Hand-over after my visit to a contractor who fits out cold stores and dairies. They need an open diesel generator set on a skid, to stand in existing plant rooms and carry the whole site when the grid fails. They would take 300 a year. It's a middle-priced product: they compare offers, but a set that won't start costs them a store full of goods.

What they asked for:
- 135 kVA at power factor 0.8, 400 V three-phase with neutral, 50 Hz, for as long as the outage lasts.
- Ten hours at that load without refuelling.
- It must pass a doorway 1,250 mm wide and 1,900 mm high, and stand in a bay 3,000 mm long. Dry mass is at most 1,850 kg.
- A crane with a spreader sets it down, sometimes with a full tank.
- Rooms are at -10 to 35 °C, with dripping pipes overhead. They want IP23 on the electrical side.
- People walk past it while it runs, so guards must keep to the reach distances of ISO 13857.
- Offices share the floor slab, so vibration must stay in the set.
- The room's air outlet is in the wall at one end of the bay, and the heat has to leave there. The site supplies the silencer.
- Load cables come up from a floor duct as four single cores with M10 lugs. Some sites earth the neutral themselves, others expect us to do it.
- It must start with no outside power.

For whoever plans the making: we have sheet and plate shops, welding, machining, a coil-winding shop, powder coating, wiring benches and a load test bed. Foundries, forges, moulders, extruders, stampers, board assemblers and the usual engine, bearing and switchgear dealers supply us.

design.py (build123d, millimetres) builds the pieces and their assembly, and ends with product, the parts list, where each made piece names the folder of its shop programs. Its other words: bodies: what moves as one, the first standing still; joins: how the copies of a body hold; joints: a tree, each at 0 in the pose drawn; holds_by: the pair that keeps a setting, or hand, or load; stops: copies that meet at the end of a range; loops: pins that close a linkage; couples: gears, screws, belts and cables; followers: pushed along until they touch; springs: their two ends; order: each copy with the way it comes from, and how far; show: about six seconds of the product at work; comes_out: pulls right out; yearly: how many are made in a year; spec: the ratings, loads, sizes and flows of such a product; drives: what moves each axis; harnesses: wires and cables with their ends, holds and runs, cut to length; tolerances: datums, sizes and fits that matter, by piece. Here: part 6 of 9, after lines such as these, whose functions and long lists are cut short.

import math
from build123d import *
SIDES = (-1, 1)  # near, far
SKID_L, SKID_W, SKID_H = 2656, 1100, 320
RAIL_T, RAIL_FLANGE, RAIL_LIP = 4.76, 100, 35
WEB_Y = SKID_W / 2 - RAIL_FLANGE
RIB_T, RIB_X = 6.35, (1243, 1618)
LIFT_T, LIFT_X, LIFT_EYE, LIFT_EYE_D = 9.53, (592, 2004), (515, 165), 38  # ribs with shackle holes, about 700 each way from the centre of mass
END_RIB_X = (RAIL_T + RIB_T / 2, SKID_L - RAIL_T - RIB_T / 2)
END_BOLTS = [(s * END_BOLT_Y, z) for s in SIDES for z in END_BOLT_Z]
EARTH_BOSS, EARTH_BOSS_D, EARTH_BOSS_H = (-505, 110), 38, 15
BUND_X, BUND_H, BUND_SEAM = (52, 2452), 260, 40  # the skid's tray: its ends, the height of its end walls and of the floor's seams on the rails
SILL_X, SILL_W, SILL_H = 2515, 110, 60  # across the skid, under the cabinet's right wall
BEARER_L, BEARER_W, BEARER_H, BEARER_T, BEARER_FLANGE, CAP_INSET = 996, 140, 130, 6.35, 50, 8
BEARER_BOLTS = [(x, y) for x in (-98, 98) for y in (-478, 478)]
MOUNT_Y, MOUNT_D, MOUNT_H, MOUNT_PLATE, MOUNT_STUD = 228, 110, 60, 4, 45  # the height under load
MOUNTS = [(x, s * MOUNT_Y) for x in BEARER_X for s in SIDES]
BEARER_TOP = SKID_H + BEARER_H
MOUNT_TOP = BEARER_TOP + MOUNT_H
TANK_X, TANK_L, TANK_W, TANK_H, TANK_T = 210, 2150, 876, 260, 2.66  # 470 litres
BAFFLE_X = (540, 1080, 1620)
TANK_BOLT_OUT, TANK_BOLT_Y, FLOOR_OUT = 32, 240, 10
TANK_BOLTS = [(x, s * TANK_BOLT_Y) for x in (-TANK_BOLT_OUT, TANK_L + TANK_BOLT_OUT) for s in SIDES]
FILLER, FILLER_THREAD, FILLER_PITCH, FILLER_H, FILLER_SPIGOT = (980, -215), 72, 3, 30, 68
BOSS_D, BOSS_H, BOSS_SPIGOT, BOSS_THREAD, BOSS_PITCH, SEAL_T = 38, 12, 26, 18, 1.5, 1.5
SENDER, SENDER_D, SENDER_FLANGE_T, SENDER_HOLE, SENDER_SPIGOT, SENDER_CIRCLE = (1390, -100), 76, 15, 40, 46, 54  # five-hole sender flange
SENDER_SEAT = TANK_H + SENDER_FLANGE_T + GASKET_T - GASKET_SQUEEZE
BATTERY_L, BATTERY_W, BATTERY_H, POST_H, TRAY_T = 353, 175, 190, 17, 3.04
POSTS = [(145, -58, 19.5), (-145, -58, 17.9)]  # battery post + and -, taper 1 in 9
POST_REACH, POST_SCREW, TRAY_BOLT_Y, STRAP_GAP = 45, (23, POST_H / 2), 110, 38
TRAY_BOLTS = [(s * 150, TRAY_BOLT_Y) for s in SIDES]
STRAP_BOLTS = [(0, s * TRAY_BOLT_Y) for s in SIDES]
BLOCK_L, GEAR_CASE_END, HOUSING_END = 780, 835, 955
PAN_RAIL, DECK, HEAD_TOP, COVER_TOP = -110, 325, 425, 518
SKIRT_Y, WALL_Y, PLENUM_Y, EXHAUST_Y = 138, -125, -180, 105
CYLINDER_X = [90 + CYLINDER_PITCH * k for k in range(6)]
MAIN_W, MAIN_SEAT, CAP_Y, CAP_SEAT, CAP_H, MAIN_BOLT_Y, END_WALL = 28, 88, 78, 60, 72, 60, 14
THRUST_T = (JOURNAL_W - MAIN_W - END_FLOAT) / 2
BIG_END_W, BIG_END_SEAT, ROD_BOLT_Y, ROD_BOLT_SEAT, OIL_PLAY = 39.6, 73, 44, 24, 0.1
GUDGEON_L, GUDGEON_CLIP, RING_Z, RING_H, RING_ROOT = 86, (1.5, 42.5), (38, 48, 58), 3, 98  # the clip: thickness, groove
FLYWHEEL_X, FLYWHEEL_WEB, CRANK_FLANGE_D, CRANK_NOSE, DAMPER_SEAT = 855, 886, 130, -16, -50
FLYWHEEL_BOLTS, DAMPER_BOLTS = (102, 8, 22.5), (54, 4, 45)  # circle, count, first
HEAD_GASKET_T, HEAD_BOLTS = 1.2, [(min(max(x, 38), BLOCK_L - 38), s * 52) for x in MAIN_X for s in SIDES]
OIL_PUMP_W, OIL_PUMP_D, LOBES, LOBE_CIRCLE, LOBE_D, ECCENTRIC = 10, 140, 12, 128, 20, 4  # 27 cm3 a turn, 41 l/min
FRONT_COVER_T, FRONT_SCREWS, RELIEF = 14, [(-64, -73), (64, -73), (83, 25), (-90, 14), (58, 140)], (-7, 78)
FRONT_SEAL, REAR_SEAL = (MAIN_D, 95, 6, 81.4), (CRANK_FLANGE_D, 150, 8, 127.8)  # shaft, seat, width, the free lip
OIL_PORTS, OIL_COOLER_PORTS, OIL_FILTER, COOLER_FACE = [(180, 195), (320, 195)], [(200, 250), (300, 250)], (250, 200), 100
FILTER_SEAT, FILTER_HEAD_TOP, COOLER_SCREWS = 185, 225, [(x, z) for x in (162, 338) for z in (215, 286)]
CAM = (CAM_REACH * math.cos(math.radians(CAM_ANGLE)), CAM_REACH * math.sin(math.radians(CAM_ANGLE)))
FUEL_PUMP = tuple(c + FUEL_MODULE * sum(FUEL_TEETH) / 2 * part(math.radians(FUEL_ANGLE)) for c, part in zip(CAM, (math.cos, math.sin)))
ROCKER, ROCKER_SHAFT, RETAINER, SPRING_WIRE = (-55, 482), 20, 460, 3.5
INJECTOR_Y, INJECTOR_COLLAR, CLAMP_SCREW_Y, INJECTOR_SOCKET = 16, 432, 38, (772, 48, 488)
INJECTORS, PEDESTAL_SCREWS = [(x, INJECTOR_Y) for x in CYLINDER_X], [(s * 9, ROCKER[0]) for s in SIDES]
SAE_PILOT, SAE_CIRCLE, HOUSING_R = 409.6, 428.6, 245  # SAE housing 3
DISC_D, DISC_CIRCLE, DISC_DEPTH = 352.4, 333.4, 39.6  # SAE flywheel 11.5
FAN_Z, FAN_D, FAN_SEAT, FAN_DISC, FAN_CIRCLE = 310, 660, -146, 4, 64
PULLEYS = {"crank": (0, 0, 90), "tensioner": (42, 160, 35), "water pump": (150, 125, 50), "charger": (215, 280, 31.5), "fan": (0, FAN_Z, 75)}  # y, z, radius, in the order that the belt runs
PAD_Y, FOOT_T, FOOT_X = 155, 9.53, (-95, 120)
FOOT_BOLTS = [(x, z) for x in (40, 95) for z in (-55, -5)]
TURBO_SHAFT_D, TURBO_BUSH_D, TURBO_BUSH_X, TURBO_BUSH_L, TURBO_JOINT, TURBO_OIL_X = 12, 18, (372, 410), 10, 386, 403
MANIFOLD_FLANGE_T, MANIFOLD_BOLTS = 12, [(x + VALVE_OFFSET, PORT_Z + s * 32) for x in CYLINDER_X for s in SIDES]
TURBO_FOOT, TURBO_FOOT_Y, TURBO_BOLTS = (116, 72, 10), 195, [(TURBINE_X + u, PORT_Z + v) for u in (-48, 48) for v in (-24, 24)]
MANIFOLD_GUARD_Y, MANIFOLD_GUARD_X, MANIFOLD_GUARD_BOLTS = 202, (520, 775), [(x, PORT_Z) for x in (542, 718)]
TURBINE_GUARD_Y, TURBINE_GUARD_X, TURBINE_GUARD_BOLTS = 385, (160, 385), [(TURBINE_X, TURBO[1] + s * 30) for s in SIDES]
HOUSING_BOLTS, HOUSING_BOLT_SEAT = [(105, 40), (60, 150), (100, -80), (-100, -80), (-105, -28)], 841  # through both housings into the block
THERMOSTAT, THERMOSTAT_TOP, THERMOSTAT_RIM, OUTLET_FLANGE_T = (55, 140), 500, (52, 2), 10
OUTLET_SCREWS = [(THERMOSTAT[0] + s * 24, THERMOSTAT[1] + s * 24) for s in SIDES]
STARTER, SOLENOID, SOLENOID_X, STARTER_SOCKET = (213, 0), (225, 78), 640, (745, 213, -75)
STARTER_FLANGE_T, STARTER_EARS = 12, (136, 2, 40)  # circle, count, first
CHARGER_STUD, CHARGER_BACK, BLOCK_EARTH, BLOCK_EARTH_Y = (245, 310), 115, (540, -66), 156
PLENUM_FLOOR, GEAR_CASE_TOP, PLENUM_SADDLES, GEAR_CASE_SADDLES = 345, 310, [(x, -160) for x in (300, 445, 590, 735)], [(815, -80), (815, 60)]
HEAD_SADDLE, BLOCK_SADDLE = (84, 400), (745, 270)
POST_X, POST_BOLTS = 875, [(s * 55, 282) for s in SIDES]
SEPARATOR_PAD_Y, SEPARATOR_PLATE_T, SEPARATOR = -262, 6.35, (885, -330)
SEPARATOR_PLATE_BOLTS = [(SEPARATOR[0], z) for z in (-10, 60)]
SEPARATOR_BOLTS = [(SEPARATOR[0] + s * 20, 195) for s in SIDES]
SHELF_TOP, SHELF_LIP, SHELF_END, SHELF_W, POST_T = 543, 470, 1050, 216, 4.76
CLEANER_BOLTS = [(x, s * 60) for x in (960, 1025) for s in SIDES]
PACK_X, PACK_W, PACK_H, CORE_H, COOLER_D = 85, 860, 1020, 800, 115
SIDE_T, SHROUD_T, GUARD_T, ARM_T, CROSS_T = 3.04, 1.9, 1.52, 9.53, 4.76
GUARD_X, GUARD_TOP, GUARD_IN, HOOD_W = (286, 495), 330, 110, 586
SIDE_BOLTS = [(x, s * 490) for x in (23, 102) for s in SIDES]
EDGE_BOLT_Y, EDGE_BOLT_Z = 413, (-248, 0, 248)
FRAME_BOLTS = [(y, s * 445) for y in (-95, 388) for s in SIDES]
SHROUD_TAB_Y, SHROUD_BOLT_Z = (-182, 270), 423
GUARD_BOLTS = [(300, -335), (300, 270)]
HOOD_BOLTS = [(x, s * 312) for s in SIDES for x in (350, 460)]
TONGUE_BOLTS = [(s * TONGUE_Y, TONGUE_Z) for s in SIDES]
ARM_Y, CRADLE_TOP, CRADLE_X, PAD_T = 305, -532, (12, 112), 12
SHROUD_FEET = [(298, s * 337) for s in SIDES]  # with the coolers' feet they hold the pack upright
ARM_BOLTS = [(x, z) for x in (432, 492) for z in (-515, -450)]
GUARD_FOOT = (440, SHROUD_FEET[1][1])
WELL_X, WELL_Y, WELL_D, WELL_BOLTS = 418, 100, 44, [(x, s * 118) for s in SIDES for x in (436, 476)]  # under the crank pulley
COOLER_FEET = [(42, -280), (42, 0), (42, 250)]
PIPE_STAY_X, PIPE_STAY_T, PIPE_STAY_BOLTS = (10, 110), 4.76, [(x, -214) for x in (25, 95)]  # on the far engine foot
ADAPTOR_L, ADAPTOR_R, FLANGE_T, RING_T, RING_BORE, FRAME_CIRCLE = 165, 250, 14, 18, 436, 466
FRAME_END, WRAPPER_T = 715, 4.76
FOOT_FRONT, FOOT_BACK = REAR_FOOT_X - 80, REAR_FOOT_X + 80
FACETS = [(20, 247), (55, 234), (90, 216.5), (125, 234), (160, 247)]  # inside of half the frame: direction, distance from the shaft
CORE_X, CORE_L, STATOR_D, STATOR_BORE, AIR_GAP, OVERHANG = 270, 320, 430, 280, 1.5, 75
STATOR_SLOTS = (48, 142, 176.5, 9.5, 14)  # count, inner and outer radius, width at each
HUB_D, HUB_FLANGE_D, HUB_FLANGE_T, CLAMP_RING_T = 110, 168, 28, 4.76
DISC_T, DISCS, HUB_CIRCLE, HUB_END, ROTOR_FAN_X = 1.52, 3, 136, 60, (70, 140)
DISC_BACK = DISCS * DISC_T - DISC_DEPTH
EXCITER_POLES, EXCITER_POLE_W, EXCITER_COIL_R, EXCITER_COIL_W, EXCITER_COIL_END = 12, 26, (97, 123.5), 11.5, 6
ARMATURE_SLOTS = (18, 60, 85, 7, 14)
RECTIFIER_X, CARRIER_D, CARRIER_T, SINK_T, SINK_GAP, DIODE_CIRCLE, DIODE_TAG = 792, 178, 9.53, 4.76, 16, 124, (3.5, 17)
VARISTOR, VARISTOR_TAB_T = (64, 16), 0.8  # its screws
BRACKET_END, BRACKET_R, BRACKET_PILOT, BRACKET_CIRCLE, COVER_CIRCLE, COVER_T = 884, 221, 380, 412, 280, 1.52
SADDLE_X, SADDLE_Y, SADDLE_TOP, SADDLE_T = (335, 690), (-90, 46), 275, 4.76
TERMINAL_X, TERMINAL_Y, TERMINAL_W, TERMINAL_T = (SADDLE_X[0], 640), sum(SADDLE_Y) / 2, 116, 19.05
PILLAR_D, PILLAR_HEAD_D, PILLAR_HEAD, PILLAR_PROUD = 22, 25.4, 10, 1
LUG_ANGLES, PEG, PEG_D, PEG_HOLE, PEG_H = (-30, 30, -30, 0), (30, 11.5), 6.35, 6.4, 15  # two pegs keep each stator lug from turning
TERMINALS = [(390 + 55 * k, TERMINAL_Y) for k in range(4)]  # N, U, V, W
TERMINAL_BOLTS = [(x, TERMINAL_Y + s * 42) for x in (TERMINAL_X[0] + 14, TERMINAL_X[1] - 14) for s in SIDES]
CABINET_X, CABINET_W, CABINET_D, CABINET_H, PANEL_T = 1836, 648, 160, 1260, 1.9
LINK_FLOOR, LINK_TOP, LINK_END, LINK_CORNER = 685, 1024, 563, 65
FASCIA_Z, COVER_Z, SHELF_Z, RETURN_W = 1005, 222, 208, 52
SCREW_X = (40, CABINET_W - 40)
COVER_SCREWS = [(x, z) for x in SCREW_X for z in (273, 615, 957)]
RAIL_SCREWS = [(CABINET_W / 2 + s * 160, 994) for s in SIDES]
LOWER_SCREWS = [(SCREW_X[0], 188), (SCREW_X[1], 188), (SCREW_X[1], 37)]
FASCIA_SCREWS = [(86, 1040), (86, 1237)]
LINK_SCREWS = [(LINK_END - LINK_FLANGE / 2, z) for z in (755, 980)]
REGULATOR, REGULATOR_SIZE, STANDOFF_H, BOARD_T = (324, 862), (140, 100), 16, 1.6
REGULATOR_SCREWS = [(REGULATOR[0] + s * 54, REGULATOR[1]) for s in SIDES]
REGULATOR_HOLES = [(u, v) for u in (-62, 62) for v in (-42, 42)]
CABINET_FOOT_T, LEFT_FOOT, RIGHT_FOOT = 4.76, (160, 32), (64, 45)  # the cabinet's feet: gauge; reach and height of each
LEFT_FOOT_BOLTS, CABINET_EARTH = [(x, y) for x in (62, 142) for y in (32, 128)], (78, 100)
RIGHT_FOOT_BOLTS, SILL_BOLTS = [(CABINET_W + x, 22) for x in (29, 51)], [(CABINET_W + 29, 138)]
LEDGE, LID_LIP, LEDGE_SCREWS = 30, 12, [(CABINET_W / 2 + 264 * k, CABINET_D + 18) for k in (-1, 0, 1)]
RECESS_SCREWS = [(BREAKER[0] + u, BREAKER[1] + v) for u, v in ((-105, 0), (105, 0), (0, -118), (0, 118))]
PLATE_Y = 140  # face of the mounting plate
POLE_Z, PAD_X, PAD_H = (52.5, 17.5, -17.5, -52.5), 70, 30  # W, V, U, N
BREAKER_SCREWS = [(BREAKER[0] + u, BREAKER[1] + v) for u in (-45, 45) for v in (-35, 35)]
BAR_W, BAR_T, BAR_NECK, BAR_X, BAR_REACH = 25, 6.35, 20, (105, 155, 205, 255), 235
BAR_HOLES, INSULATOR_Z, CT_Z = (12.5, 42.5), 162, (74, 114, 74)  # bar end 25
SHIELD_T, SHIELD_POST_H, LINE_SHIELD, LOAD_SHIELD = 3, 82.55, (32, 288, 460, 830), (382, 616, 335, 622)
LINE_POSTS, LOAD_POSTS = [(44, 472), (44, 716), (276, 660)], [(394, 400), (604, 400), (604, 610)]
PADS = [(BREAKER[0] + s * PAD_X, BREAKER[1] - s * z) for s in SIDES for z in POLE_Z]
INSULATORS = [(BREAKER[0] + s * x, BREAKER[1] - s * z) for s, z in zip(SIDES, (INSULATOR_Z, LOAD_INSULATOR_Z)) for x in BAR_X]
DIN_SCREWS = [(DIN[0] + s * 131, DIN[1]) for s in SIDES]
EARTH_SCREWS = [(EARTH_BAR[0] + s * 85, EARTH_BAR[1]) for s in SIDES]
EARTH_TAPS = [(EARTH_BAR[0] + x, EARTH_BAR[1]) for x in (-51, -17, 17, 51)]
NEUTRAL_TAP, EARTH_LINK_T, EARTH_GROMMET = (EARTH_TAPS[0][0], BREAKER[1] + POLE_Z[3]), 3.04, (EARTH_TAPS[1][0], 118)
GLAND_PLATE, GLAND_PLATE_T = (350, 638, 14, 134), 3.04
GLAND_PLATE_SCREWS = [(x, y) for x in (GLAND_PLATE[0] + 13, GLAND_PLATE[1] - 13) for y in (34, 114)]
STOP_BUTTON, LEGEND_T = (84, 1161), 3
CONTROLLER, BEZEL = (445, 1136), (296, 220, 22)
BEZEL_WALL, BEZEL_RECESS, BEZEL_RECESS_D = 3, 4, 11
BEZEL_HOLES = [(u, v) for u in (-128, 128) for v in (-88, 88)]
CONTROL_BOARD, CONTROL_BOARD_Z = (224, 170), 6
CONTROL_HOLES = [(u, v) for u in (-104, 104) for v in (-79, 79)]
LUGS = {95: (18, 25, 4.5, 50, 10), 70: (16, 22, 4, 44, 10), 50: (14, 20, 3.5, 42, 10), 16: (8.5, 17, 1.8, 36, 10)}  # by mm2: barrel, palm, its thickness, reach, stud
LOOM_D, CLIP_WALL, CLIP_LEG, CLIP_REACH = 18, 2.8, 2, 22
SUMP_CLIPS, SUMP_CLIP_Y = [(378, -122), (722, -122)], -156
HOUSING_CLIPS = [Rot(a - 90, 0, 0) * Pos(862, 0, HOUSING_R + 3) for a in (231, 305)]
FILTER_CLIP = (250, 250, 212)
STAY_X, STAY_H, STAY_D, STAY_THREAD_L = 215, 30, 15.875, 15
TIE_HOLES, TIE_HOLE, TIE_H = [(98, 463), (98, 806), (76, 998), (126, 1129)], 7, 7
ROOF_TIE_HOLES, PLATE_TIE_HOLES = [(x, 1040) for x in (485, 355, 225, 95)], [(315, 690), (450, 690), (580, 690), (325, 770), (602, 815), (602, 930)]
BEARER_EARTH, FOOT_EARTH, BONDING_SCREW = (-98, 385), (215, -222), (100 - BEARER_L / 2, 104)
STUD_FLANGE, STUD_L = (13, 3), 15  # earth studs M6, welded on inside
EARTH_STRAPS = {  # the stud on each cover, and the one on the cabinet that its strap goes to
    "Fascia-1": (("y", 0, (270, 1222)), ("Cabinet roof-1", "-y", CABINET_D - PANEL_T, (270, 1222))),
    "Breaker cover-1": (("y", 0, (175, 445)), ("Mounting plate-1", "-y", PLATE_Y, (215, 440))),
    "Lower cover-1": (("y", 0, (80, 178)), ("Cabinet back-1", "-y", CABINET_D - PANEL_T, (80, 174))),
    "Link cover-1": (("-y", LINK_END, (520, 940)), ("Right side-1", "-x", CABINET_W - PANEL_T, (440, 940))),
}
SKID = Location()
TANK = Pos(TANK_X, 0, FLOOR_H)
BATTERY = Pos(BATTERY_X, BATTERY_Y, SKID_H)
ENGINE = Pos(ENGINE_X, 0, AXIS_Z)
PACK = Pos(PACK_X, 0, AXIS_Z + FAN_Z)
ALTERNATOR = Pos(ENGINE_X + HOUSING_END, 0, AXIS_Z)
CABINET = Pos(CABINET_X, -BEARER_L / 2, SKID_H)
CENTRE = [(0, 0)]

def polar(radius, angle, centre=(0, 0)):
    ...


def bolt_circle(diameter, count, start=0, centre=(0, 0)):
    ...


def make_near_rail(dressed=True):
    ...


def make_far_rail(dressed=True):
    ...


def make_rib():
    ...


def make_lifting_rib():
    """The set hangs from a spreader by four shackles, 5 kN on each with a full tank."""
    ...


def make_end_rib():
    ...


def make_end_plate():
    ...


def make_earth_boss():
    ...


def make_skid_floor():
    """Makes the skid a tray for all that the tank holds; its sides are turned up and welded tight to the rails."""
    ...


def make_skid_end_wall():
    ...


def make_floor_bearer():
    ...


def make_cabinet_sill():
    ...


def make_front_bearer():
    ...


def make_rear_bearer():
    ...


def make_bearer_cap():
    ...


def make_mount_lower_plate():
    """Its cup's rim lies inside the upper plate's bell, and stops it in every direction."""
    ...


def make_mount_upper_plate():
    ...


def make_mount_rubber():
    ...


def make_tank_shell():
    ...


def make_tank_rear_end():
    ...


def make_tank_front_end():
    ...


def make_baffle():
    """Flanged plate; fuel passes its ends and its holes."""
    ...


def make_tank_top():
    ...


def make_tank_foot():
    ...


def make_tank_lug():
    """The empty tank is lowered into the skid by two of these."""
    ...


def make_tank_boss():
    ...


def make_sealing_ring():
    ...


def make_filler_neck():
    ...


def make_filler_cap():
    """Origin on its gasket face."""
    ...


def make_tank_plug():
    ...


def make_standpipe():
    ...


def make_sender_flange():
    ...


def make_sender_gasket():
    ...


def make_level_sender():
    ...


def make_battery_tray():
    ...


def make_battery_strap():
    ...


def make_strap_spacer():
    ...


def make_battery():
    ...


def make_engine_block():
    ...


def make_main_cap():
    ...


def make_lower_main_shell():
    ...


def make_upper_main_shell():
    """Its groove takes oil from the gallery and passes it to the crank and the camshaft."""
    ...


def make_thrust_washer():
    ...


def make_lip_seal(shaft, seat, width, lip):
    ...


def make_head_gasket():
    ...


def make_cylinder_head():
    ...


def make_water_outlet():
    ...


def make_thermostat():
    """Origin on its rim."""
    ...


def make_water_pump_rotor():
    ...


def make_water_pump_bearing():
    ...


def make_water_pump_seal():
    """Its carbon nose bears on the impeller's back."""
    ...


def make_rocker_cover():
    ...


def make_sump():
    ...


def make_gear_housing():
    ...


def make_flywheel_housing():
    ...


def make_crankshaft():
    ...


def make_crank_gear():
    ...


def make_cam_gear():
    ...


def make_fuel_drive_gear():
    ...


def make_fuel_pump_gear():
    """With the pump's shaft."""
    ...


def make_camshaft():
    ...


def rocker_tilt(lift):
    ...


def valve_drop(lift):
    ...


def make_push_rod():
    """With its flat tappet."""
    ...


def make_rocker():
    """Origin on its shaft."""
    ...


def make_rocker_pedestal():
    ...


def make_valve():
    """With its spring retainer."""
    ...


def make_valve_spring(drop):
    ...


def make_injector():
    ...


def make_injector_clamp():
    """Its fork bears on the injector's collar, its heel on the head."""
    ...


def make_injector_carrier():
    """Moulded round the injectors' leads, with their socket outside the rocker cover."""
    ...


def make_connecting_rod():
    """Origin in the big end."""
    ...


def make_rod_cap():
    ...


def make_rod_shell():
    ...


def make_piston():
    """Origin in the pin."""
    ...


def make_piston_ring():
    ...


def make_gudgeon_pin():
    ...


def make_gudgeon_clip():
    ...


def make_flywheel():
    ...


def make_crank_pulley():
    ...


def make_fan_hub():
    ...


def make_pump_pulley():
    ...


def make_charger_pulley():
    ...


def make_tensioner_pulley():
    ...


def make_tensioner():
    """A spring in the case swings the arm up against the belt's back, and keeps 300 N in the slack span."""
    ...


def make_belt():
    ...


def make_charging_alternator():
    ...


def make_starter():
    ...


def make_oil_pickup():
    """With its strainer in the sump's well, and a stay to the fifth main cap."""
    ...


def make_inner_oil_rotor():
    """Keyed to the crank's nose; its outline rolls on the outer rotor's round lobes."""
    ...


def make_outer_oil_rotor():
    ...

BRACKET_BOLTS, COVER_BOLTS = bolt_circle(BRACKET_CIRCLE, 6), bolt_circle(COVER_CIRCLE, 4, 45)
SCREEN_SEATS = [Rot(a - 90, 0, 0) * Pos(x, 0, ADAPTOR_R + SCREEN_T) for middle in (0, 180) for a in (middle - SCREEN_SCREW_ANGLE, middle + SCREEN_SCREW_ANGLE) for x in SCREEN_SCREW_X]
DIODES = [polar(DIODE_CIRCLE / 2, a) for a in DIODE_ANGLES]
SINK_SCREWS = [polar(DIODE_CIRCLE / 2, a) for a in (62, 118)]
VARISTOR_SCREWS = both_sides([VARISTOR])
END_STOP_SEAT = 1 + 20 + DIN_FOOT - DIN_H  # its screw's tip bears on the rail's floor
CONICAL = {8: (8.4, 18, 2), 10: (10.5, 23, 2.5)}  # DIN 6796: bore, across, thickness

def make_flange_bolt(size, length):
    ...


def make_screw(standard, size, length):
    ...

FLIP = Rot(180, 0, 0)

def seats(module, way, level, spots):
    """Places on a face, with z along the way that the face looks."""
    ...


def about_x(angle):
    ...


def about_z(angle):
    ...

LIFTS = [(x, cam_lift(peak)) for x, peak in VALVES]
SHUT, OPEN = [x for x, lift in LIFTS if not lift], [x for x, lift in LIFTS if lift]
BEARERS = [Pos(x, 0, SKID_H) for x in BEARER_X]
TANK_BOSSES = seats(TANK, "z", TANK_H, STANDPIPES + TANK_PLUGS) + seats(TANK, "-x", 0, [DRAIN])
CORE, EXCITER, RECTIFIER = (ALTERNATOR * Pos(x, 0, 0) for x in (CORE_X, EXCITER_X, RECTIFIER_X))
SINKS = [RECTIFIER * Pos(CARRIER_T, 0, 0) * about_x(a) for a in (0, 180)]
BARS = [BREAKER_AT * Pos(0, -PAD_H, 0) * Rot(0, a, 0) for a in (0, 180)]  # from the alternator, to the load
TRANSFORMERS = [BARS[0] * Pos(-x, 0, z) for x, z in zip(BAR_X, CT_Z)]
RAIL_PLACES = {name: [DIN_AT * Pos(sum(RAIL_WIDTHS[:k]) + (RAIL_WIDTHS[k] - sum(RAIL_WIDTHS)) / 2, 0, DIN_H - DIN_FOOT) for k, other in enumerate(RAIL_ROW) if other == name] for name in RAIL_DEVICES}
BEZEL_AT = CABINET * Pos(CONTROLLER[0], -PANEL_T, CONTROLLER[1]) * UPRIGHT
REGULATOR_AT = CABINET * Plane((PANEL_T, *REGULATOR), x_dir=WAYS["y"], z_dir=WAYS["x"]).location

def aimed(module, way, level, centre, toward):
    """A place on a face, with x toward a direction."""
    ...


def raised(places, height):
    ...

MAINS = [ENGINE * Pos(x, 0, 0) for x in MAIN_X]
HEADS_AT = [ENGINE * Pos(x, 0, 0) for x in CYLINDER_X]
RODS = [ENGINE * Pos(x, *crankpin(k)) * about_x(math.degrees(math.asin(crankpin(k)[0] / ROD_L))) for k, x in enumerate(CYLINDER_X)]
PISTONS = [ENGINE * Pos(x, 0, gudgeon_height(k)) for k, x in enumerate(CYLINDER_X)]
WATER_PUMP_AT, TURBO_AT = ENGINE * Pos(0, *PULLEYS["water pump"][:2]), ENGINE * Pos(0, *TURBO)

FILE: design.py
IN_ENGINE = {  # the places of what the engine has several of
    **dict.fromkeys(["Main cap", "Upper main shell"], MAINS),
    "Lower main shell": [at * FLIP for at in MAINS],
    "Thrust washer": [MAINS[5] * Pos(s * (MAIN_W + THRUST_T) / 2, 0, 0) for s in SIDES],
    "Main bolt": [seat for at in MAINS for seat in seats(at, "-z", -CAP_SEAT, [(0, s * MAIN_BOLT_Y) for s in SIDES])],
    "Head bolt": seats(ENGINE, "z", HEAD_TOP, HEAD_BOLTS),
    "Crank bolt": seats(ENGINE, "x", FLYWHEEL_WEB, bolt_circle(*FLYWHEEL_BOLTS)) + seats(ENGINE, "-x", DAMPER_SEAT, bolt_circle(*DAMPER_BOLTS)),
    **dict.fromkeys(["Connecting rod", "Upper rod shell"], RODS),
    **dict.fromkeys(["Rod cap", "Lower rod shell"], [at * FLIP for at in RODS]),
    "Rod bolt": [seat for at in RODS for seat in seats(at, "-z", -ROD_BOLT_SEAT, [(0, s * ROD_BOLT_Y) for s in SIDES])],
    **dict.fromkeys(["Piston", "Gudgeon pin"], PISTONS),
    "Piston ring": [at * Pos(0, 0, z) * about_z(120 * k) for at in PISTONS for k, z in enumerate(RING_Z)],
    "Gudgeon clip": [at * about_z(a) * Pos(GUDGEON_L / 2, 0, 0) for at in PISTONS for a in (0, 180)],
    "Push rod": [ENGINE * Pos(x, CAM[0], lift) for x, lift in LIFTS],
    "Rocker": [ENGINE * Pos(x, *ROCKER) * about_x(rocker_tilt(lift)) for x, lift in LIFTS],
    **dict.fromkeys(["Rocker pedestal", "Injector clamp"], HEADS_AT),
    "Pedestal screw": [seat for at in HEADS_AT for seat in seats(at, "z", ROCKER[1] + 16, PEDESTAL_SCREWS)],
    "Valve": [ENGINE * Pos(x, 0, -valve_drop(lift)) for x, lift in LIFTS],
    "Valve spring": [ENGINE * Pos(x, 0, HEAD_TOP) for x in SHUT],
    "Open valve spring": [ENGINE * Pos(x, 0, HEAD_TOP) for x in OPEN],
    "Injector": [ENGINE * Pos(x, y, 0) for x, y in INJECTORS],
    "Front cover screw": seats(ENGINE, "-x", 8 - FRONT_COVER_T, FRONT_SCREWS),
    "Engine screw": [*seats(ENGINE, "y", COOLER_FACE + 12, COOLER_SCREWS), *seats(ENGINE, "z", HEAD_TOP + OUTLET_FLANGE_T, OUTLET_SCREWS),
                     *seats(ENGINE, "z", INJECTOR_COLLAR + 6, [(x, CLAMP_SCREW_Y) for x in CYLINDER_X]), *seats(MAINS[4], "-z", -CAP_H - 3, CENTRE)],
    "Flange bolt": [*seats(ENGINE, "y", EXHAUST_Y + MANIFOLD_FLANGE_T, MANIFOLD_BOLTS), *seats(ENGINE, "y", TURBO_FOOT_Y + MANIFOLD_FLANGE_T, TURBO_BOLTS),
                    *seats(ENGINE, "-x", BLOCK_L - STARTER_FLANGE_T, bolt_circle(*STARTER_EARS, STARTER))],
    "Housing bolt": seats(ENGINE, "x", HOUSING_BOLT_SEAT, HOUSING_BOLTS),
    "Turbo bush": [TURBO_AT * Pos(x, 0, 0) for x in TURBO_BUSH_X],
    "Loom saddle": [*[aimed(ENGINE, "-z", PLENUM_FLOOR, p, "y") for p in PLENUM_SADDLES], *[aimed(ENGINE, "z", GEAR_CASE_TOP, p, "x") for p in GEAR_CASE_SADDLES],
                    aimed(ENGINE, "x", BLOCK_L, HEAD_SADDLE, "y"), aimed(ENGINE, "y", COOLER_FACE, BLOCK_SADDLE, (1, 0, -2))],
}
STAY_AT = ALTERNATOR * about_x(FACETS[1][0] + 90) * Pos(STAY_X, 0, FACETS[1][1] + WRAPPER_T)
STAY_CLIPS = [STAY_AT * Pos(0, 0, STAY_H + k * CLIP_LEG) * about_z(180 * k - 50) for k in range(2)]
ENGINE_CLIPS = [*[aimed(ENGINE, "-y", SUMP_CLIP_Y, p, "z") for p in SUMP_CLIPS], *[ENGINE * at * about_z(90) for at in HOUSING_CLIPS], aimed(ENGINE, "y", FILTER_CLIP[1], FILTER_CLIP[::2], "z")]
TIE_MOUNTS = [aimed(CABINET, "x", PANEL_T, p, "y") for p in TIE_HOLES] + [aimed(CABINET, "-y", CABINET_D - PANEL_T, p, "-z") for p in ROOF_TIE_HOLES]
TIE_MOUNTS += [aimed(CABINET, "-y", PLATE_Y, p, "-z" if k < 4 else "x") for k, p in enumerate(PLATE_TIE_HOLES)]
TIE_PADS = {  # by the copy that they stick on
    "Terminal board-1": [aimed(ALTERNATOR, "z", SADDLE_TOP + TERMINAL_T, (x, TERMINAL_Y + 46), "y") for x in (*[x - 20 for x, _ in TERMINALS], TERMINAL_X[1] - 40)],
    "Left side-1": [aimed(CABINET, "x", PANEL_T, p, "y") for p in ((470, 830), (87, 902), (98, 692), (98, 578))],
    "Right side-1": [aimed(CABINET, "-x", CABINET_W - PANEL_T, (70, z), "y") for z in (770, 880, 990)],
    "Fascia-1": [aimed(CABINET, "y", 0, (x, STOP_BUTTON[1]), "z") for x in (170, 280)]}
POST_CLAMPS = [BATTERY * Pos(x, y, TRAY_T + BATTERY_H - POST_H) for x, y, _ in POSTS]
DIODE_SEATS = [aimed(at, "x", SINK_T, p, (0, *p)) for at in SINKS for p in DIODES]
VARISTORS = [aimed(at, "x", SINK_T, (VARISTOR[0], 0), "y") for at in SINKS]
POLE_SIDES = [CORE * about_x(90 * k) * Pos(CORE_L / 2, 0, 0) * about_z(a) for a in (180, 0) for k in range(4)]
SLOTS = [CORE * about_x(360 * k / STATOR_SLOTS[0]) for k in range(STATOR_SLOTS[0])]
EXCITER_SLOTS, FIELD_POLES = ([EXCITER * about_x(360 * k / count) for k in range(count)] for count in (ARMATURE_SLOTS[0], EXCITER_POLES))
STUD_LUGS = [aimed(ALTERNATOR, "z", SADDLE_TOP + TERMINAL_T + PILLAR_HEAD, p, "-y") for p in TERMINALS]
STATOR_LUGS = [aimed(ALTERNATOR, "-z", SADDLE_TOP - PILLAR_PROUD, p, (*polar(1, a), 0)) for p, a in zip(TERMINALS, LUG_ANGLES)]
BAR_LUGS = [aimed(BARS[0], "-y", -BAR_T, (-x, BAR_REACH - BAR_HOLES[0]), "z") for x in BAR_X[::-1]]
SENSING_TAPS = seats(BARS[0], "-y", -BAR_T, [(-x, BAR_REACH - BAR_HOLES[1]) for x in BAR_X[2::-1]])  # U, V, W
EARTH_LUGS = [aimed(ENGINE, "y", BLOCK_EARTH_Y, BLOCK_EARTH, "-z"), aimed(ALTERNATOR, "-x", FOOT_FRONT, FOOT_EARTH, (0, 1, -1)), aimed(BEARERS[1], "z", BEARER_T, BEARER_EARTH, (-1, -1, 0))]
STARTER_LUG = aimed(ENGINE, "-x", SOLENOID_X, SOLENOID, (0, 2, -1))
CHARGE_LUGS = [aimed(ENGINE, "-x", SOLENOID_X - LUGS[50][2], SOLENOID, (0, 1, 1)), aimed(ENGINE, "x", CHARGER_BACK, CHARGER_STUD, "-z")]
STUD_SEATS = {cover: [(host, seats(CABINET, way, level, [at])[0]) for host, way, level, at in ((cover, *near), far)] for cover, (near, far) in EARTH_STRAPS.items()}
CURRENT_JOINTS = {  # thread, and the faces that the conical washers press on
    "bars to breaker": (8, seats(CABINET, "-y", PLATE_Y - PAD_H - BAR_T, PADS)),
    "earth link": (8, seats(CABINET, "-y", PLATE_Y - BAR_T - EARTH_LINK_T, EARTH_TAPS[:1]) + seats(CABINET, "-y", PLATE_Y - PAD_H - BAR_T - EARTH_LINK_T, [NEUTRAL_TAP])),
    "sensing taps": (10, [at * FLIP for at in raised(SENSING_TAPS, -BAR_T)]),
    "bar lugs": (10, [at * FLIP for at in raised(BAR_LUGS, -BAR_T)]),
    "stud lugs": (10, raised(STUD_LUGS, LUGS[95][2])),
    "terminals": (10, raised(STATOR_LUGS, LUGS[70][2])),
}


def on_washers(joint):
    size, faces = CURRENT_JOINTS[joint]
    return raised(faces, CONICAL[size][2])


FASTENINGS = {  # screw and its seats; then the nut, the grip, and the copy that a fixed nut sits on
    "front end plate": ("End plate bolt", seats(SKID, "-x", 0, END_BOLTS), "Nut M10", RAIL_T + RIB_T),
    "rear end plate": ("End plate bolt", seats(SKID, "x", SKID_L, END_BOLTS), "Nut M10", RAIL_T + RIB_T),
    "tank front": ("Bolt M10x20", seats(TANK, "z", TRAY_T, TANK_BOLTS[:2]), "Weld nut M10", 2 * TRAY_T, "Floor bearer-1"),
    "tank rear": ("Bolt M10x20", seats(TANK, "z", TRAY_T, TANK_BOLTS[2:]), "Weld nut M10", 2 * TRAY_T, "Floor bearer-3"),
    "sender": ("Pan screw M5x12", seats(TANK, "z", SENDER_SEAT + 3, bolt_circle(SENDER_CIRCLE, 5, 0, SENDER))),
    "bearers": ("Bolt M12x30", [s for at in BEARERS for s in seats(at, "z", BEARER_T, BEARER_BOLTS)], "Nut M12", BEARER_T + RAIL_T),
    "battery tray": ("Bolt M8x20", seats(BATTERY, "z", TRAY_T, TRAY_BOLTS), "Nut M8", TRAY_T + RAIL_T),
    "strap inside": ("Bolt M8x60", seats(BATTERY, "z", STRAP_GAP + 2 * TRAY_T, STRAP_BOLTS[:1]), "Weld nut M8", STRAP_GAP + 2 * TRAY_T, "Battery tray-1"),
    "strap outside": ("Bolt M8x60", seats(BATTERY, "z", STRAP_GAP + 2 * TRAY_T, STRAP_BOLTS[1:]), "Nut M8", STRAP_GAP + 2 * TRAY_T + RAIL_T),
    "near engine foot": ("Bolt M12x30", seats(ENGINE, "-y", -PAD_Y - FOOT_T, FOOT_BOLTS)),
    "far engine foot": ("Bolt M12x30", seats(ENGINE, "y", PAD_Y + FOOT_T, FOOT_BOLTS)),
    "pipe stay": ("Bolt M8x16", seats(ENGINE, "y", PAD_Y + FOOT_T + PIPE_STAY_T, PIPE_STAY_BOLTS)),
    "manifold guard": ("Stainless bolt M8x12", seats(ENGINE, "y", MANIFOLD_GUARD_Y + GUARD_T, MANIFOLD_GUARD_BOLTS)),
    "turbine guard": ("Stainless bolt M8x12", seats(ENGINE, "y", TURBINE_GUARD_Y + GUARD_T, TURBINE_GUARD_BOLTS)),
    "diode plates": ("Bolt M6x12", [s for at in SINKS for s in seats(at, "x", SINK_T, SINK_SCREWS)]),
    "varistors": ("Pan screw M4x10", [s for at in SINKS for s in seats(at, "x", SINK_T + VARISTOR_TAB_T, VARISTOR_SCREWS)]),
    "end bracket": ("Bolt M10x30", seats(ALTERNATOR, "x", FRAME_END + FLANGE_T, BRACKET_BOLTS)),
    "rear cover": ("Bolt M6x12", seats(ALTERNATOR, "x", BRACKET_END + COVER_T, COVER_BOLTS)),
    "adaptor to frame": ("Bolt M10x30", seats(ALTERNATOR, "-x", ADAPTOR_L - FLANGE_T, bolt_circle(FRAME_CIRCLE, 12, 15))),
    "discs to hub": ("Bolt M12x30", seats(ALTERNATOR, "-x", -DISC_DEPTH - CLAMP_RING_T, bolt_circle(HUB_CIRCLE, 8))),
    "terminals": ("Bolt M10x60", on_washers("terminals")),
    "terminal board": ("Bolt M8x30", seats(ALTERNATOR, "z", SADDLE_TOP + TERMINAL_T, TERMINAL_BOLTS)),
    "adaptor to engine": ("Bolt M10x30", seats(ALTERNATOR, "x", FLANGE_T, bolt_circle(SAE_CIRCLE, 12, 15))),
    "discs to flywheel": ("Cap screw M10x25", seats(ALTERNATOR, "x", DISC_BACK, bolt_circle(DISC_CIRCLE, 8))),
    "screens": ("Bolt M6x12", [ALTERNATOR * seat for seat in SCREEN_SEATS]),
    "fan": ("Bolt M10x25", seats(ENGINE, "-x", FAN_SEAT - FAN_DISC, bolt_circle(FAN_CIRCLE, 4, 0, (0, FAN_Z)))),
    "arms": ("Black bolt M10x25", seats(PACK, "-y", -ARM_Y - ARM_T, ARM_BOLTS) + seats(PACK, "y", ARM_Y + ARM_T, ARM_BOLTS)),
    "radiator frame": ("Bolt M8x20", seats(PACK, "-x", 0, FRAME_BOLTS)),
    "shroud": ("Bolt M8x20", seats(PACK, "x", COOLER_D + SHROUD_T, [(y, s * SHROUD_BOLT_Z) for y in SHROUD_TAB_Y for s in SIDES])),
    "side plates": ("Bolt M8x20", seats(PACK, "-y", -PACK_W / 2, SIDE_BOLTS) + seats(PACK, "y", PACK_W / 2, SIDE_BOLTS)),
    "side plate edges": ("Bolt M6x16", seats(PACK, "-x", -SIDE_T, [(s * EDGE_BOLT_Y, z) for s in SIDES for z in EDGE_BOLT_Z])),
    "cooler feet": ("Bolt M10x40", seats(PACK, "-z", CRADLE_TOP - CROSS_T, COOLER_FEET)),
    "shroud feet": ("Bolt M8x20", seats(PACK, "-z", -CORE_H / 2 - ARM_T, SHROUD_FEET), "Weld nut M8", ARM_T + SHROUD_T, "Shroud-1"),
    "guards": ("Bolt M8x16", seats(PACK, "-y", -PACK_W / 2 - GUARD_T, GUARD_BOLTS) + seats(PACK, "y", PACK_W / 2 + GUARD_T, GUARD_BOLTS), "Weld nut M8", GUARD_T + SIDE_T + SHROUD_T, "Shroud-1"),
    "near guard foot": ("Bolt M8x20", seats(PACK, "-z", -CORE_H / 2 - ARM_T, [(GUARD_FOOT[0], -GUARD_FOOT[1])]), "Weld nut M8", ARM_T + GUARD_T, "Near fan guard-1"),
    "far guard foot": ("Bolt M8x20", seats(PACK, "-z", -CORE_H / 2 - ARM_T, [GUARD_FOOT]), "Weld nut M8", ARM_T + GUARD_T, "Far fan guard-1"),
    "hood near": ("Bolt M6x12", seats(PACK, "z", GUARD_TOP + GUARD_T, HOOD_BOLTS[:2]), "Weld nut M6", 2 * GUARD_T, "Near fan guard-1"),
    "hood far": ("Bolt M6x12", seats(PACK, "z", GUARD_TOP + GUARD_T, HOOD_BOLTS[2:]), "Weld nut M6", 2 * GUARD_T, "Far fan guard-1"),
    "hood tongue": ("Bolt M6x12", seats(PACK, "x", GUARD_X[1], TONGUE_BOLTS), "Weld nut M6", 2 * GUARD_T, "Fan hood-1"),
    "well near": ("Bolt M6x12", seats(PACK, "-z", -CORE_H / 2 - GUARD_T, WELL_BOLTS[:2]), "Weld nut M6", 2 * GUARD_T, "Near fan guard-1"),
    "well far": ("Bolt M6x12", seats(PACK, "-z", -CORE_H / 2 - GUARD_T, WELL_BOLTS[2:]), "Weld nut M6", 2 * GUARD_T, "Far fan guard-1"),
    "cleaner post": ("Bolt M12x30", seats(ENGINE, "x", POST_X + POST_T, POST_BOLTS)),
    "air cleaner": ("Bolt M8x20", seats(ENGINE, "-z", SHELF_TOP - POST_T, CLEANER_BOLTS)),
    "separator plate": ("Bolt M10x25", seats(ENGINE, "-y", SEPARATOR_PAD_Y - SEPARATOR_PLATE_T, SEPARATOR_PLATE_BOLTS)),
    "separator": ("Bolt M8x20", seats(ENGINE, "y", SEPARATOR_PAD_Y, SEPARATOR_BOLTS)),
    "cabinet left foot": ("Bolt M8x16", seats(CABINET, "z", BEARER_H + CABINET_FOOT_T, LEFT_FOOT_BOLTS)),
    "bonding screw": ("Bolt M8x16", seats(BEARERS[1], "-x", -BEARER_W / 2, [BONDING_SCREW])),
    "cabinet earth": ("Bolt M8x16", seats(CABINET, "z", BEARER_H + CABINET_FOOT_T, [CABINET_EARTH])),
    "cabinet right foot": ("Bolt M8x20", seats(CABINET, "z", CABINET_FOOT_T, RIGHT_FOOT_BOLTS), "Nut M8", CABINET_FOOT_T + RAIL_T),
    "cabinet sill": ("Bolt M8x20", seats(CABINET, "z", CABINET_FOOT_T, SILL_BOLTS), "Weld nut M8", CABINET_FOOT_T + RAIL_T, "Cabinet sill-1"),
    "gland plate": ("Bolt M6x12", seats(CABINET, "z", SHELF_Z + GLAND_PLATE_T, GLAND_PLATE_SCREWS), "Clinch nut M6", GLAND_PLATE_T + PANEL_T, "Cabinet shelf-1"),
    "breaker": ("Cap screw M5x25", seats(CABINET, "-y", PLATE_Y - 20, BREAKER_SCREWS), "Clinch nut M5", 20 + PANEL_T, "Mounting plate-1"),
    "insulators": ("Insulator", seats(CABINET, "-y", PLATE_Y, INSULATORS), "Clinch nut M6", PANEL_T, "Mounting plate-1"),
    "shield posts": ("Shield post", seats(CABINET, "-y", PLATE_Y, LINE_POSTS + LOAD_POSTS), "Clinch nut M6", PANEL_T, "Mounting plate-1"),
    "shields": ("Bolt M6x12", seats(CABINET, "-y", PLATE_Y - SHIELD_POST_H - SHIELD_T, LINE_POSTS + LOAD_POSTS)),
    **{f"transformer {k + 1}": ("Pan screw M4x10", seats(at, "-y", -BAR_T - 10, [(0, 35)])) for k, at in enumerate(TRANSFORMERS)},
    "bars to breaker": ("Cap screw M8x16", on_washers("bars to breaker")),
    "bars to insulators": ("Bolt M6x16", seats(CABINET, "-y", PLATE_Y - PAD_H - BAR_T, INSULATORS)),
    "earth bar": ("Bolt M6x16", seats(CABINET, "-y", PLATE_Y - BAR_T, EARTH_SCREWS), "Clinch nut M6", BAR_T + PANEL_T, "Mounting plate-1"),
    "earth link": ("Cap screw M8x16", on_washers("earth link")),
    "earth leads": ("Bolt M8x16", seats(CABINET, "-y", PLATE_Y - BAR_T, EARTH_TAPS[1:])),
    "sensing taps": ("Bolt M10x20", SENSING_TAPS, "Plain nut M10", BAR_T + CONICAL[10][2]),
    "device rail": ("Pan screw M5x12", seats(CABINET, "-y", PLATE_Y - 1, DIN_SCREWS), "Clinch nut M5", 1 + PANEL_T, "Mounting plate-1"),
    "end stops": ("Pan screw M3x20", [at * Pos(0, 0, END_STOP_SEAT) for at in RAIL_PLACES["Rail end stop"]]),
    "bar lugs": ("Bolt M10x25", raised(BAR_LUGS, LUGS[95][2]), "Plain nut M10", LUGS[95][2] + BAR_T + CONICAL[10][2]),
    "earth lugs": ("Bolt M10x20", raised(EARTH_LUGS, LUGS[50][2])),
    "stay clips": ("Bolt M6x16", raised(STAY_CLIPS[1:], CLIP_LEG)),
    "engine clips": ("Bolt M6x12", raised(ENGINE_CLIPS, CLIP_LEG)),
    "post clamps": ("Bolt M6x20", seats(POST_CLAMPS[0], "x", 9, [POST_SCREW]) + seats(POST_CLAMPS[1], "-x", -9, [POST_SCREW])),
    "regulator board": ("Pan screw M4x10", seats(REGULATOR_AT, "z", STANDOFF_H + BOARD_T, REGULATOR_HOLES)),
    "regulator tray": ("Cover screw", seats(CABINET, "-x", 0, REGULATOR_SCREWS), "Clinch nut M6", 2 * PANEL_T, "Regulator tray-1"),
    "control board": ("Tapping screw", seats(BEZEL_AT, "-z", CONTROL_BOARD_Z - BOARD_T, CONTROL_HOLES)),
    "bezel": ("Cap screw M5x25", seats(BEZEL_AT, "z", BEZEL[2] - BEZEL_RECESS, BEZEL_HOLES), "Clinch nut M5", BEZEL[2] - BEZEL_RECESS + PANEL_T, "Fascia-1"),
    "fascia": ("Cover screw", seats(CABINET, "-x", 0, FASCIA_SCREWS) + seats(CABINET, "x", CABINET_W, FASCIA_SCREWS), "Clinch nut M6", 2 * PANEL_T, "Fascia-1"),
    "link cover": ("Cover screw", seats(CABINET, "-x", 0, LINK_SCREWS) + seats(CABINET, "x", CABINET_W, LINK_SCREWS), "Clinch nut M6", 2 * PANEL_T, "Link cover-1"),
    "link cover top": ("Cover screw", seats(CABINET, "z", LINK_TOP + 2 * PANEL_T, LEDGE_SCREWS), "Clinch nut M6", 2 * PANEL_T, "Link cover-1"),
    "recess": ("Cover screw", seats(CABINET, "-y", -PANEL_T, RECESS_SCREWS), "Clinch nut M6", 2 * PANEL_T, "Breaker recess-1"),
    "covers left": ("Cover screw", seats(CABINET, "-y", -PANEL_T, [p for p in COVER_SCREWS + LOWER_SCREWS if p[0] == SCREW_X[0]]), "Clinch nut M6", 2 * PANEL_T, "Left side-1"),
    "covers right": ("Cover screw", seats(CABINET, "-y", -PANEL_T, [p for p in COVER_SCREWS + LOWER_SCREWS if p[0] == SCREW_X[1]]), "Clinch nut M6", 2 * PANEL_T, "Right side-1"),

    "covers top": ("Cover screw", seats(CABINET, "-y", -PANEL_T, RAIL_SCREWS), "Clinch nut M6", 2 * PANEL_T, "Cabinet rail-1"),
}
HARDWARE, SCREWS, NUTS = {}, {}, {}  # places by piece; places by copy for each fastening


def enter(piece, places):
    """Numbers further copies of a screw or nut."""
    first = len(HARDWARE.setdefault(piece, []))
    HARDWARE[piece] += places
    return {f"{piece}-{first + k + 1}": place for k, place in enumerate(places)}


for fastening, (screw_piece, screw_seats, *behind) in FASTENINGS.items():
    SCREWS[fastening] = enter(screw_piece, screw_seats)
    NUTS[fastening] = enter(behind[0], [seat * Pos(0, 0, -behind[1]) * FLIP for seat in screw_seats]) if behind else {}
for k, at in enumerate(BEARERS):
    NUTS[f"under mounts {k + 1}"] = enter("Nut M16", seats(at, "-z", BEARER_H - BEARER_T, [(0, s * MOUNT_Y) for s in SIDES]))
    NUTS[f"on mounts {k + 1}"] = enter("Nut M16", seats(at, "z", BEARER_H + MOUNT_H + FOOT_T, [(0, s * MOUNT_Y) for s in SIDES]))
NUTS["stud lugs"] = enter("Plain nut M10", on_washers("stud lugs"))
NUTS["charge lugs"] = enter("Nut M10", raised(CHARGE_LUGS, LUGS[16][2]))
WASHERS = {joint: enter(f"Conical washer M{size}", faces) for joint, (size, faces) in CURRENT_JOINTS.items()}
STUDS = {cover: enter("Earth stud", [at for _, at in ends]) for cover, ends in STUD_SEATS.items()}
STUD_HOSTS = {stud: host for cover, ends in STUD_SEATS.items() for stud, (host, _) in zip(STUDS[cover], ends)}
for stud, at in zip(STUD_HOSTS, HARDWARE["Earth stud"]):
    NUTS[stud] = enter("Nut M6", raised([at], STUD_FLANGE[1]))


def placed(piece, places):
    return [place * piece for place in places]


if __name__ == "__main__":
    assembly = Compound(children=[
        SKID * make_near_rail(),  # Near rail-1
        SKID * make_far_rail(),  # Far rail-1
        *placed(make_rib(), [Pos(x, s * WEB_Y, 0) * about_z(90 - 90 * s) for s in SIDES for x in RIB_X]),  # Rib
        *placed(make_lifting_rib(), [Pos(x, s * WEB_Y, 0) * about_z(90 - 90 * s) for s in SIDES for x in LIFT_X]),  # Lifting rib
        *placed(make_end_rib(), [Pos(x, s * WEB_Y, 0) * about_z(90 - 90 * s) for s in SIDES for x in END_RIB_X]),  # End rib
        *placed(make_earth_boss(), seats(SKID, "x", RIB_X[-1] + RIB_T / 2, [EARTH_BOSS])),  # Earth boss
        SKID * make_skid_floor(),  # Skid floor-1
        *placed(make_skid_end_wall(), [Pos(BUND_X[0] - TRAY_T, 0, 0), Pos(BUND_X[1], 0, 0)]),  # Skid end wall
        *placed(make_floor_bearer(), [Pos(TANK_X - FLOOR_OUT, 0, 0), Pos(TANK_X + TANK_L / 2, 0, 0), Pos(TANK_X + TANK_L + FLOOR_OUT, 0, 0) * about_z(180)]),  # Floor bearer
        Pos(SILL_X, 0, SKID_H) * make_cabinet_sill(),  # Cabinet sill-1
        *placed(make_end_plate(), [SKID, Pos(SKID_L, 0, 0) * about_z(180)]),  # End plate
        BEARERS[0] * make_front_bearer(),  # Front bearer-1
        BEARERS[1] * make_rear_bearer(),  # Rear bearer-1
        *placed(make_bearer_cap(), [at * Pos(0, s * (BEARER_L / 2 - CAP_INSET), 0) for at in BEARERS for s in SIDES]),  # Bearer cap
        *placed(make_mount_lower_plate(), [Pos(x, y, BEARER_TOP) for x, y in MOUNTS]),  # Mount lower plate
        *placed(make_mount_rubber(), [Pos(x, y, BEARER_TOP) for x, y in MOUNTS]),  # Mount rubber
        *placed(make_mount_upper_plate(), [Pos(x, y, MOUNT_TOP) * FLIP for x, y in MOUNTS]),  # Mount upper plate
        TANK * make_tank_shell(),  # Tank shell-1
        TANK * make_tank_front_end(),  # Tank front end-1
        TANK * Pos(TANK_L - TANK_T, 0, 0) * make_tank_rear_end(),  # Tank rear end-1
        *placed(make_baffle(), [TANK * Pos(x, 0, 0) for x in BAFFLE_X]),  # Baffle
        TANK * Pos(0, 0, TANK_H) * make_tank_top(),  # Tank top-1
        *placed(make_tank_foot(), [TANK, TANK * Pos(TANK_L, 0, 0) * about_z(180)]),  # Tank foot
        *placed(make_tank_boss(), TANK_BOSSES),  # Tank boss
        *placed(make_tank_lug(), [TANK * about_z(180), TANK * Pos(TANK_L, 0, 0)]),  # Tank lug
        *placed(make_sealing_ring(), raised(TANK_BOSSES, BOSS_H)),  # Sealing ring
        *placed(make_standpipe(), raised(TANK_BOSSES[:2], BOSS_H + SEAL_T)),  # Standpipe
        *placed(make_tank_plug(), raised(TANK_BOSSES[2:], BOSS_H + SEAL_T)),  # Tank plug
        TANK * Pos(*FILLER, TANK_H) * make_filler_neck(),  # Filler neck-1
        TANK * Pos(*FILLER, TANK_H + FILLER_H) * make_filler_cap(),  # Filler cap-1
        TANK * Pos(*SENDER, TANK_H) * make_sender_flange(),  # Sender flange-1
        TANK * Pos(*SENDER, TANK_H + SENDER_FLANGE_T) * make_sender_gasket(),  # Sender gasket-1
        TANK * Pos(*SENDER, SENDER_SEAT) * make_level_sender(),  # Level sender-1
        BATTERY * make_battery_tray(),  # Battery tray-1
        BATTERY * Pos(0, 0, TRAY_T) * make_battery(),  # Battery-1
        BATTERY * Pos(0, 0, TRAY_T) * make_battery_strap(),  # Battery strap-1
        *placed(make_strap_spacer(), seats(BATTERY, "z", TRAY_T, STRAP_BOLTS)),  # Strap spacer

        ENGINE * make_engine_block(),  # Engine block-1
        *placed(make_main_cap(), IN_ENGINE["Main cap"]),  # Main cap
        *placed(make_upper_main_shell(), IN_ENGINE["Upper main shell"]),  # Upper main shell
        *placed(make_lower_main_shell(), IN_ENGINE["Lower main shell"]),  # Lower main shell
        *placed(make_thrust_washer(), IN_ENGINE["Thrust washer"]),  # Thrust washer
        *placed(make_flange_bolt(14, 90), IN_ENGINE["Main bolt"]),  # Main bolt
        ENGINE * make_head_gasket(),  # Head gasket-1
        ENGINE * make_cylinder_head(),  # Cylinder head-1
        *placed(make_flange_bolt(14, 140), IN_ENGINE["Head bolt"]),  # Head bolt
        ENGINE * Pos(*THERMOSTAT, HEAD_TOP) * make_thermostat(),  # Thermostat-1
        ENGINE * make_water_outlet(),  # Water outlet-1
        ENGINE * make_rocker_cover(),  # Rocker cover-1
        ENGINE * make_sump(),  # Sump-1
        ENGINE * make_gear_housing(),  # Gear housing-1
        ENGINE * make_flywheel_housing(),  # Flywheel housing-1
        ENGINE * make_crankshaft(),  # Crankshaft-1
        *placed(make_flange_bolt(12, 50), IN_ENGINE["Crank bolt"]),  # Crank bolt
        ENGINE * Pos(-FRONT_COVER_T, 0, 0) * make_lip_seal(*FRONT_SEAL),  # Front crank seal-1
        ENGINE * Pos(GEAR_CASE_END + 10, 0, 0) * about_z(180) * make_lip_seal(*REAR_SEAL),  # Rear crank seal-1
        ENGINE * make_crank_gear(),  # Crank gear-1
        ENGINE * make_flywheel(),  # Flywheel-1
        ENGINE * make_crank_pulley(),  # Crank pulley-1
        *placed(make_connecting_rod(), IN_ENGINE["Connecting rod"]),  # Connecting rod
        *placed(make_rod_cap(), IN_ENGINE["Rod cap"]),  # Rod cap
        *placed(make_rod_shell(), IN_ENGINE["Upper rod shell"]),  # Upper rod shell
        *placed(make_rod_shell(), IN_ENGINE["Lower rod shell"]),  # Lower rod shell
        *placed(make_screw("ISO4762", 10, 45), IN_ENGINE["Rod bolt"]),  # Rod bolt
        *placed(make_piston(), IN_ENGINE["Piston"]),  # Piston
        *placed(make_piston_ring(), IN_ENGINE["Piston ring"]),  # Piston ring
        *placed(make_gudgeon_pin(), IN_ENGINE["Gudgeon pin"]),  # Gudgeon pin
        *placed(make_gudgeon_clip(), IN_ENGINE["Gudgeon clip"]),  # Gudgeon clip
        ENGINE * Pos(0, *CAM) * make_camshaft(),  # Camshaft-1
        ENGINE * Pos(0, *CAM) * make_cam_gear(),  # Cam gear-1
        ENGINE * Pos(0, *CAM) * make_fuel_drive_gear(),  # Fuel drive gear-1
        ENGINE * Pos(0, *FUEL_PUMP) * make_fuel_pump_gear(),  # Fuel pump gear-1
        *placed(make_push_rod(), IN_ENGINE["Push rod"]),  # Push rod
        *placed(make_rocker(), IN_ENGINE["Rocker"]),  # Rocker
        *placed(make_rocker_pedestal(), IN_ENGINE["Rocker pedestal"]),  # Rocker pedestal
        *placed(make_screw("ISO4762", 8, 85), IN_ENGINE["Pedestal screw"]),  # Pedestal screw
        *placed(make_valve(), IN_ENGINE["Valve"]),  # Valve
        *placed(make_valve_spring(0), IN_ENGINE["Valve spring"]),  # Valve spring
        *placed(make_valve_spring(valve_drop(dict(LIFTS)[OPEN[0]])), IN_ENGINE["Open valve spring"]),  # Open valve spring
        *placed(make_injector(), IN_ENGINE["Injector"]),  # Injector
        *placed(make_injector_clamp(), IN_ENGINE["Injector clamp"]),  # Injector clamp
        ENGINE * make_injector_carrier(),  # Injector carrier-1
        *placed(make_screw("ISO4762", 8, 25), IN_ENGINE["Engine screw"]),  # Engine screw
        *placed(make_flange_bolt(8, 25), IN_ENGINE["Flange bolt"]),  # Flange bolt
        *placed(make_flange_bolt(12, 80), IN_ENGINE["Housing bolt"]),  # Housing bolt
        ENGINE * Pos(0, *PULLEYS["fan"][:2]) * make_fan_hub(),  # Fan hub-1
        WATER_PUMP_AT * make_pump_pulley(),  # Pump pulley-1
        WATER_PUMP_AT * make_water_pump_rotor(),  # Water pump rotor-1
        WATER_PUMP_AT * make_water_pump_bearing(),  # Water pump bearing-1
        WATER_PUMP_AT * make_water_pump_seal(),  # Water pump seal-1
        ENGINE * make_tensioner(),  # Tensioner-1
        ENGINE * Pos(0, *PULLEYS["tensioner"][:2]) * make_tensioner_pulley(),  # Tensioner pulley-1
        ENGINE * Pos(0, *PULLEYS["charger"][:2]) * make_charger_pulley(),  # Charger pulley-1
        ENGINE * make_belt(),  # Belt-1
        ENGINE * make_charging_alternator(),  # Charging alternator-1
        ENGINE * make_starter(),  # Starter-1
        ENGINE * make_oil_pickup(),  # Oil pickup-1
        ENGINE * make_inner_oil_rotor(),  # Inner oil rotor-1
        ENGINE * Pos(0, 0, -ECCENTRIC) * make_outer_oil_rotor(),  # Outer oil rotor-1
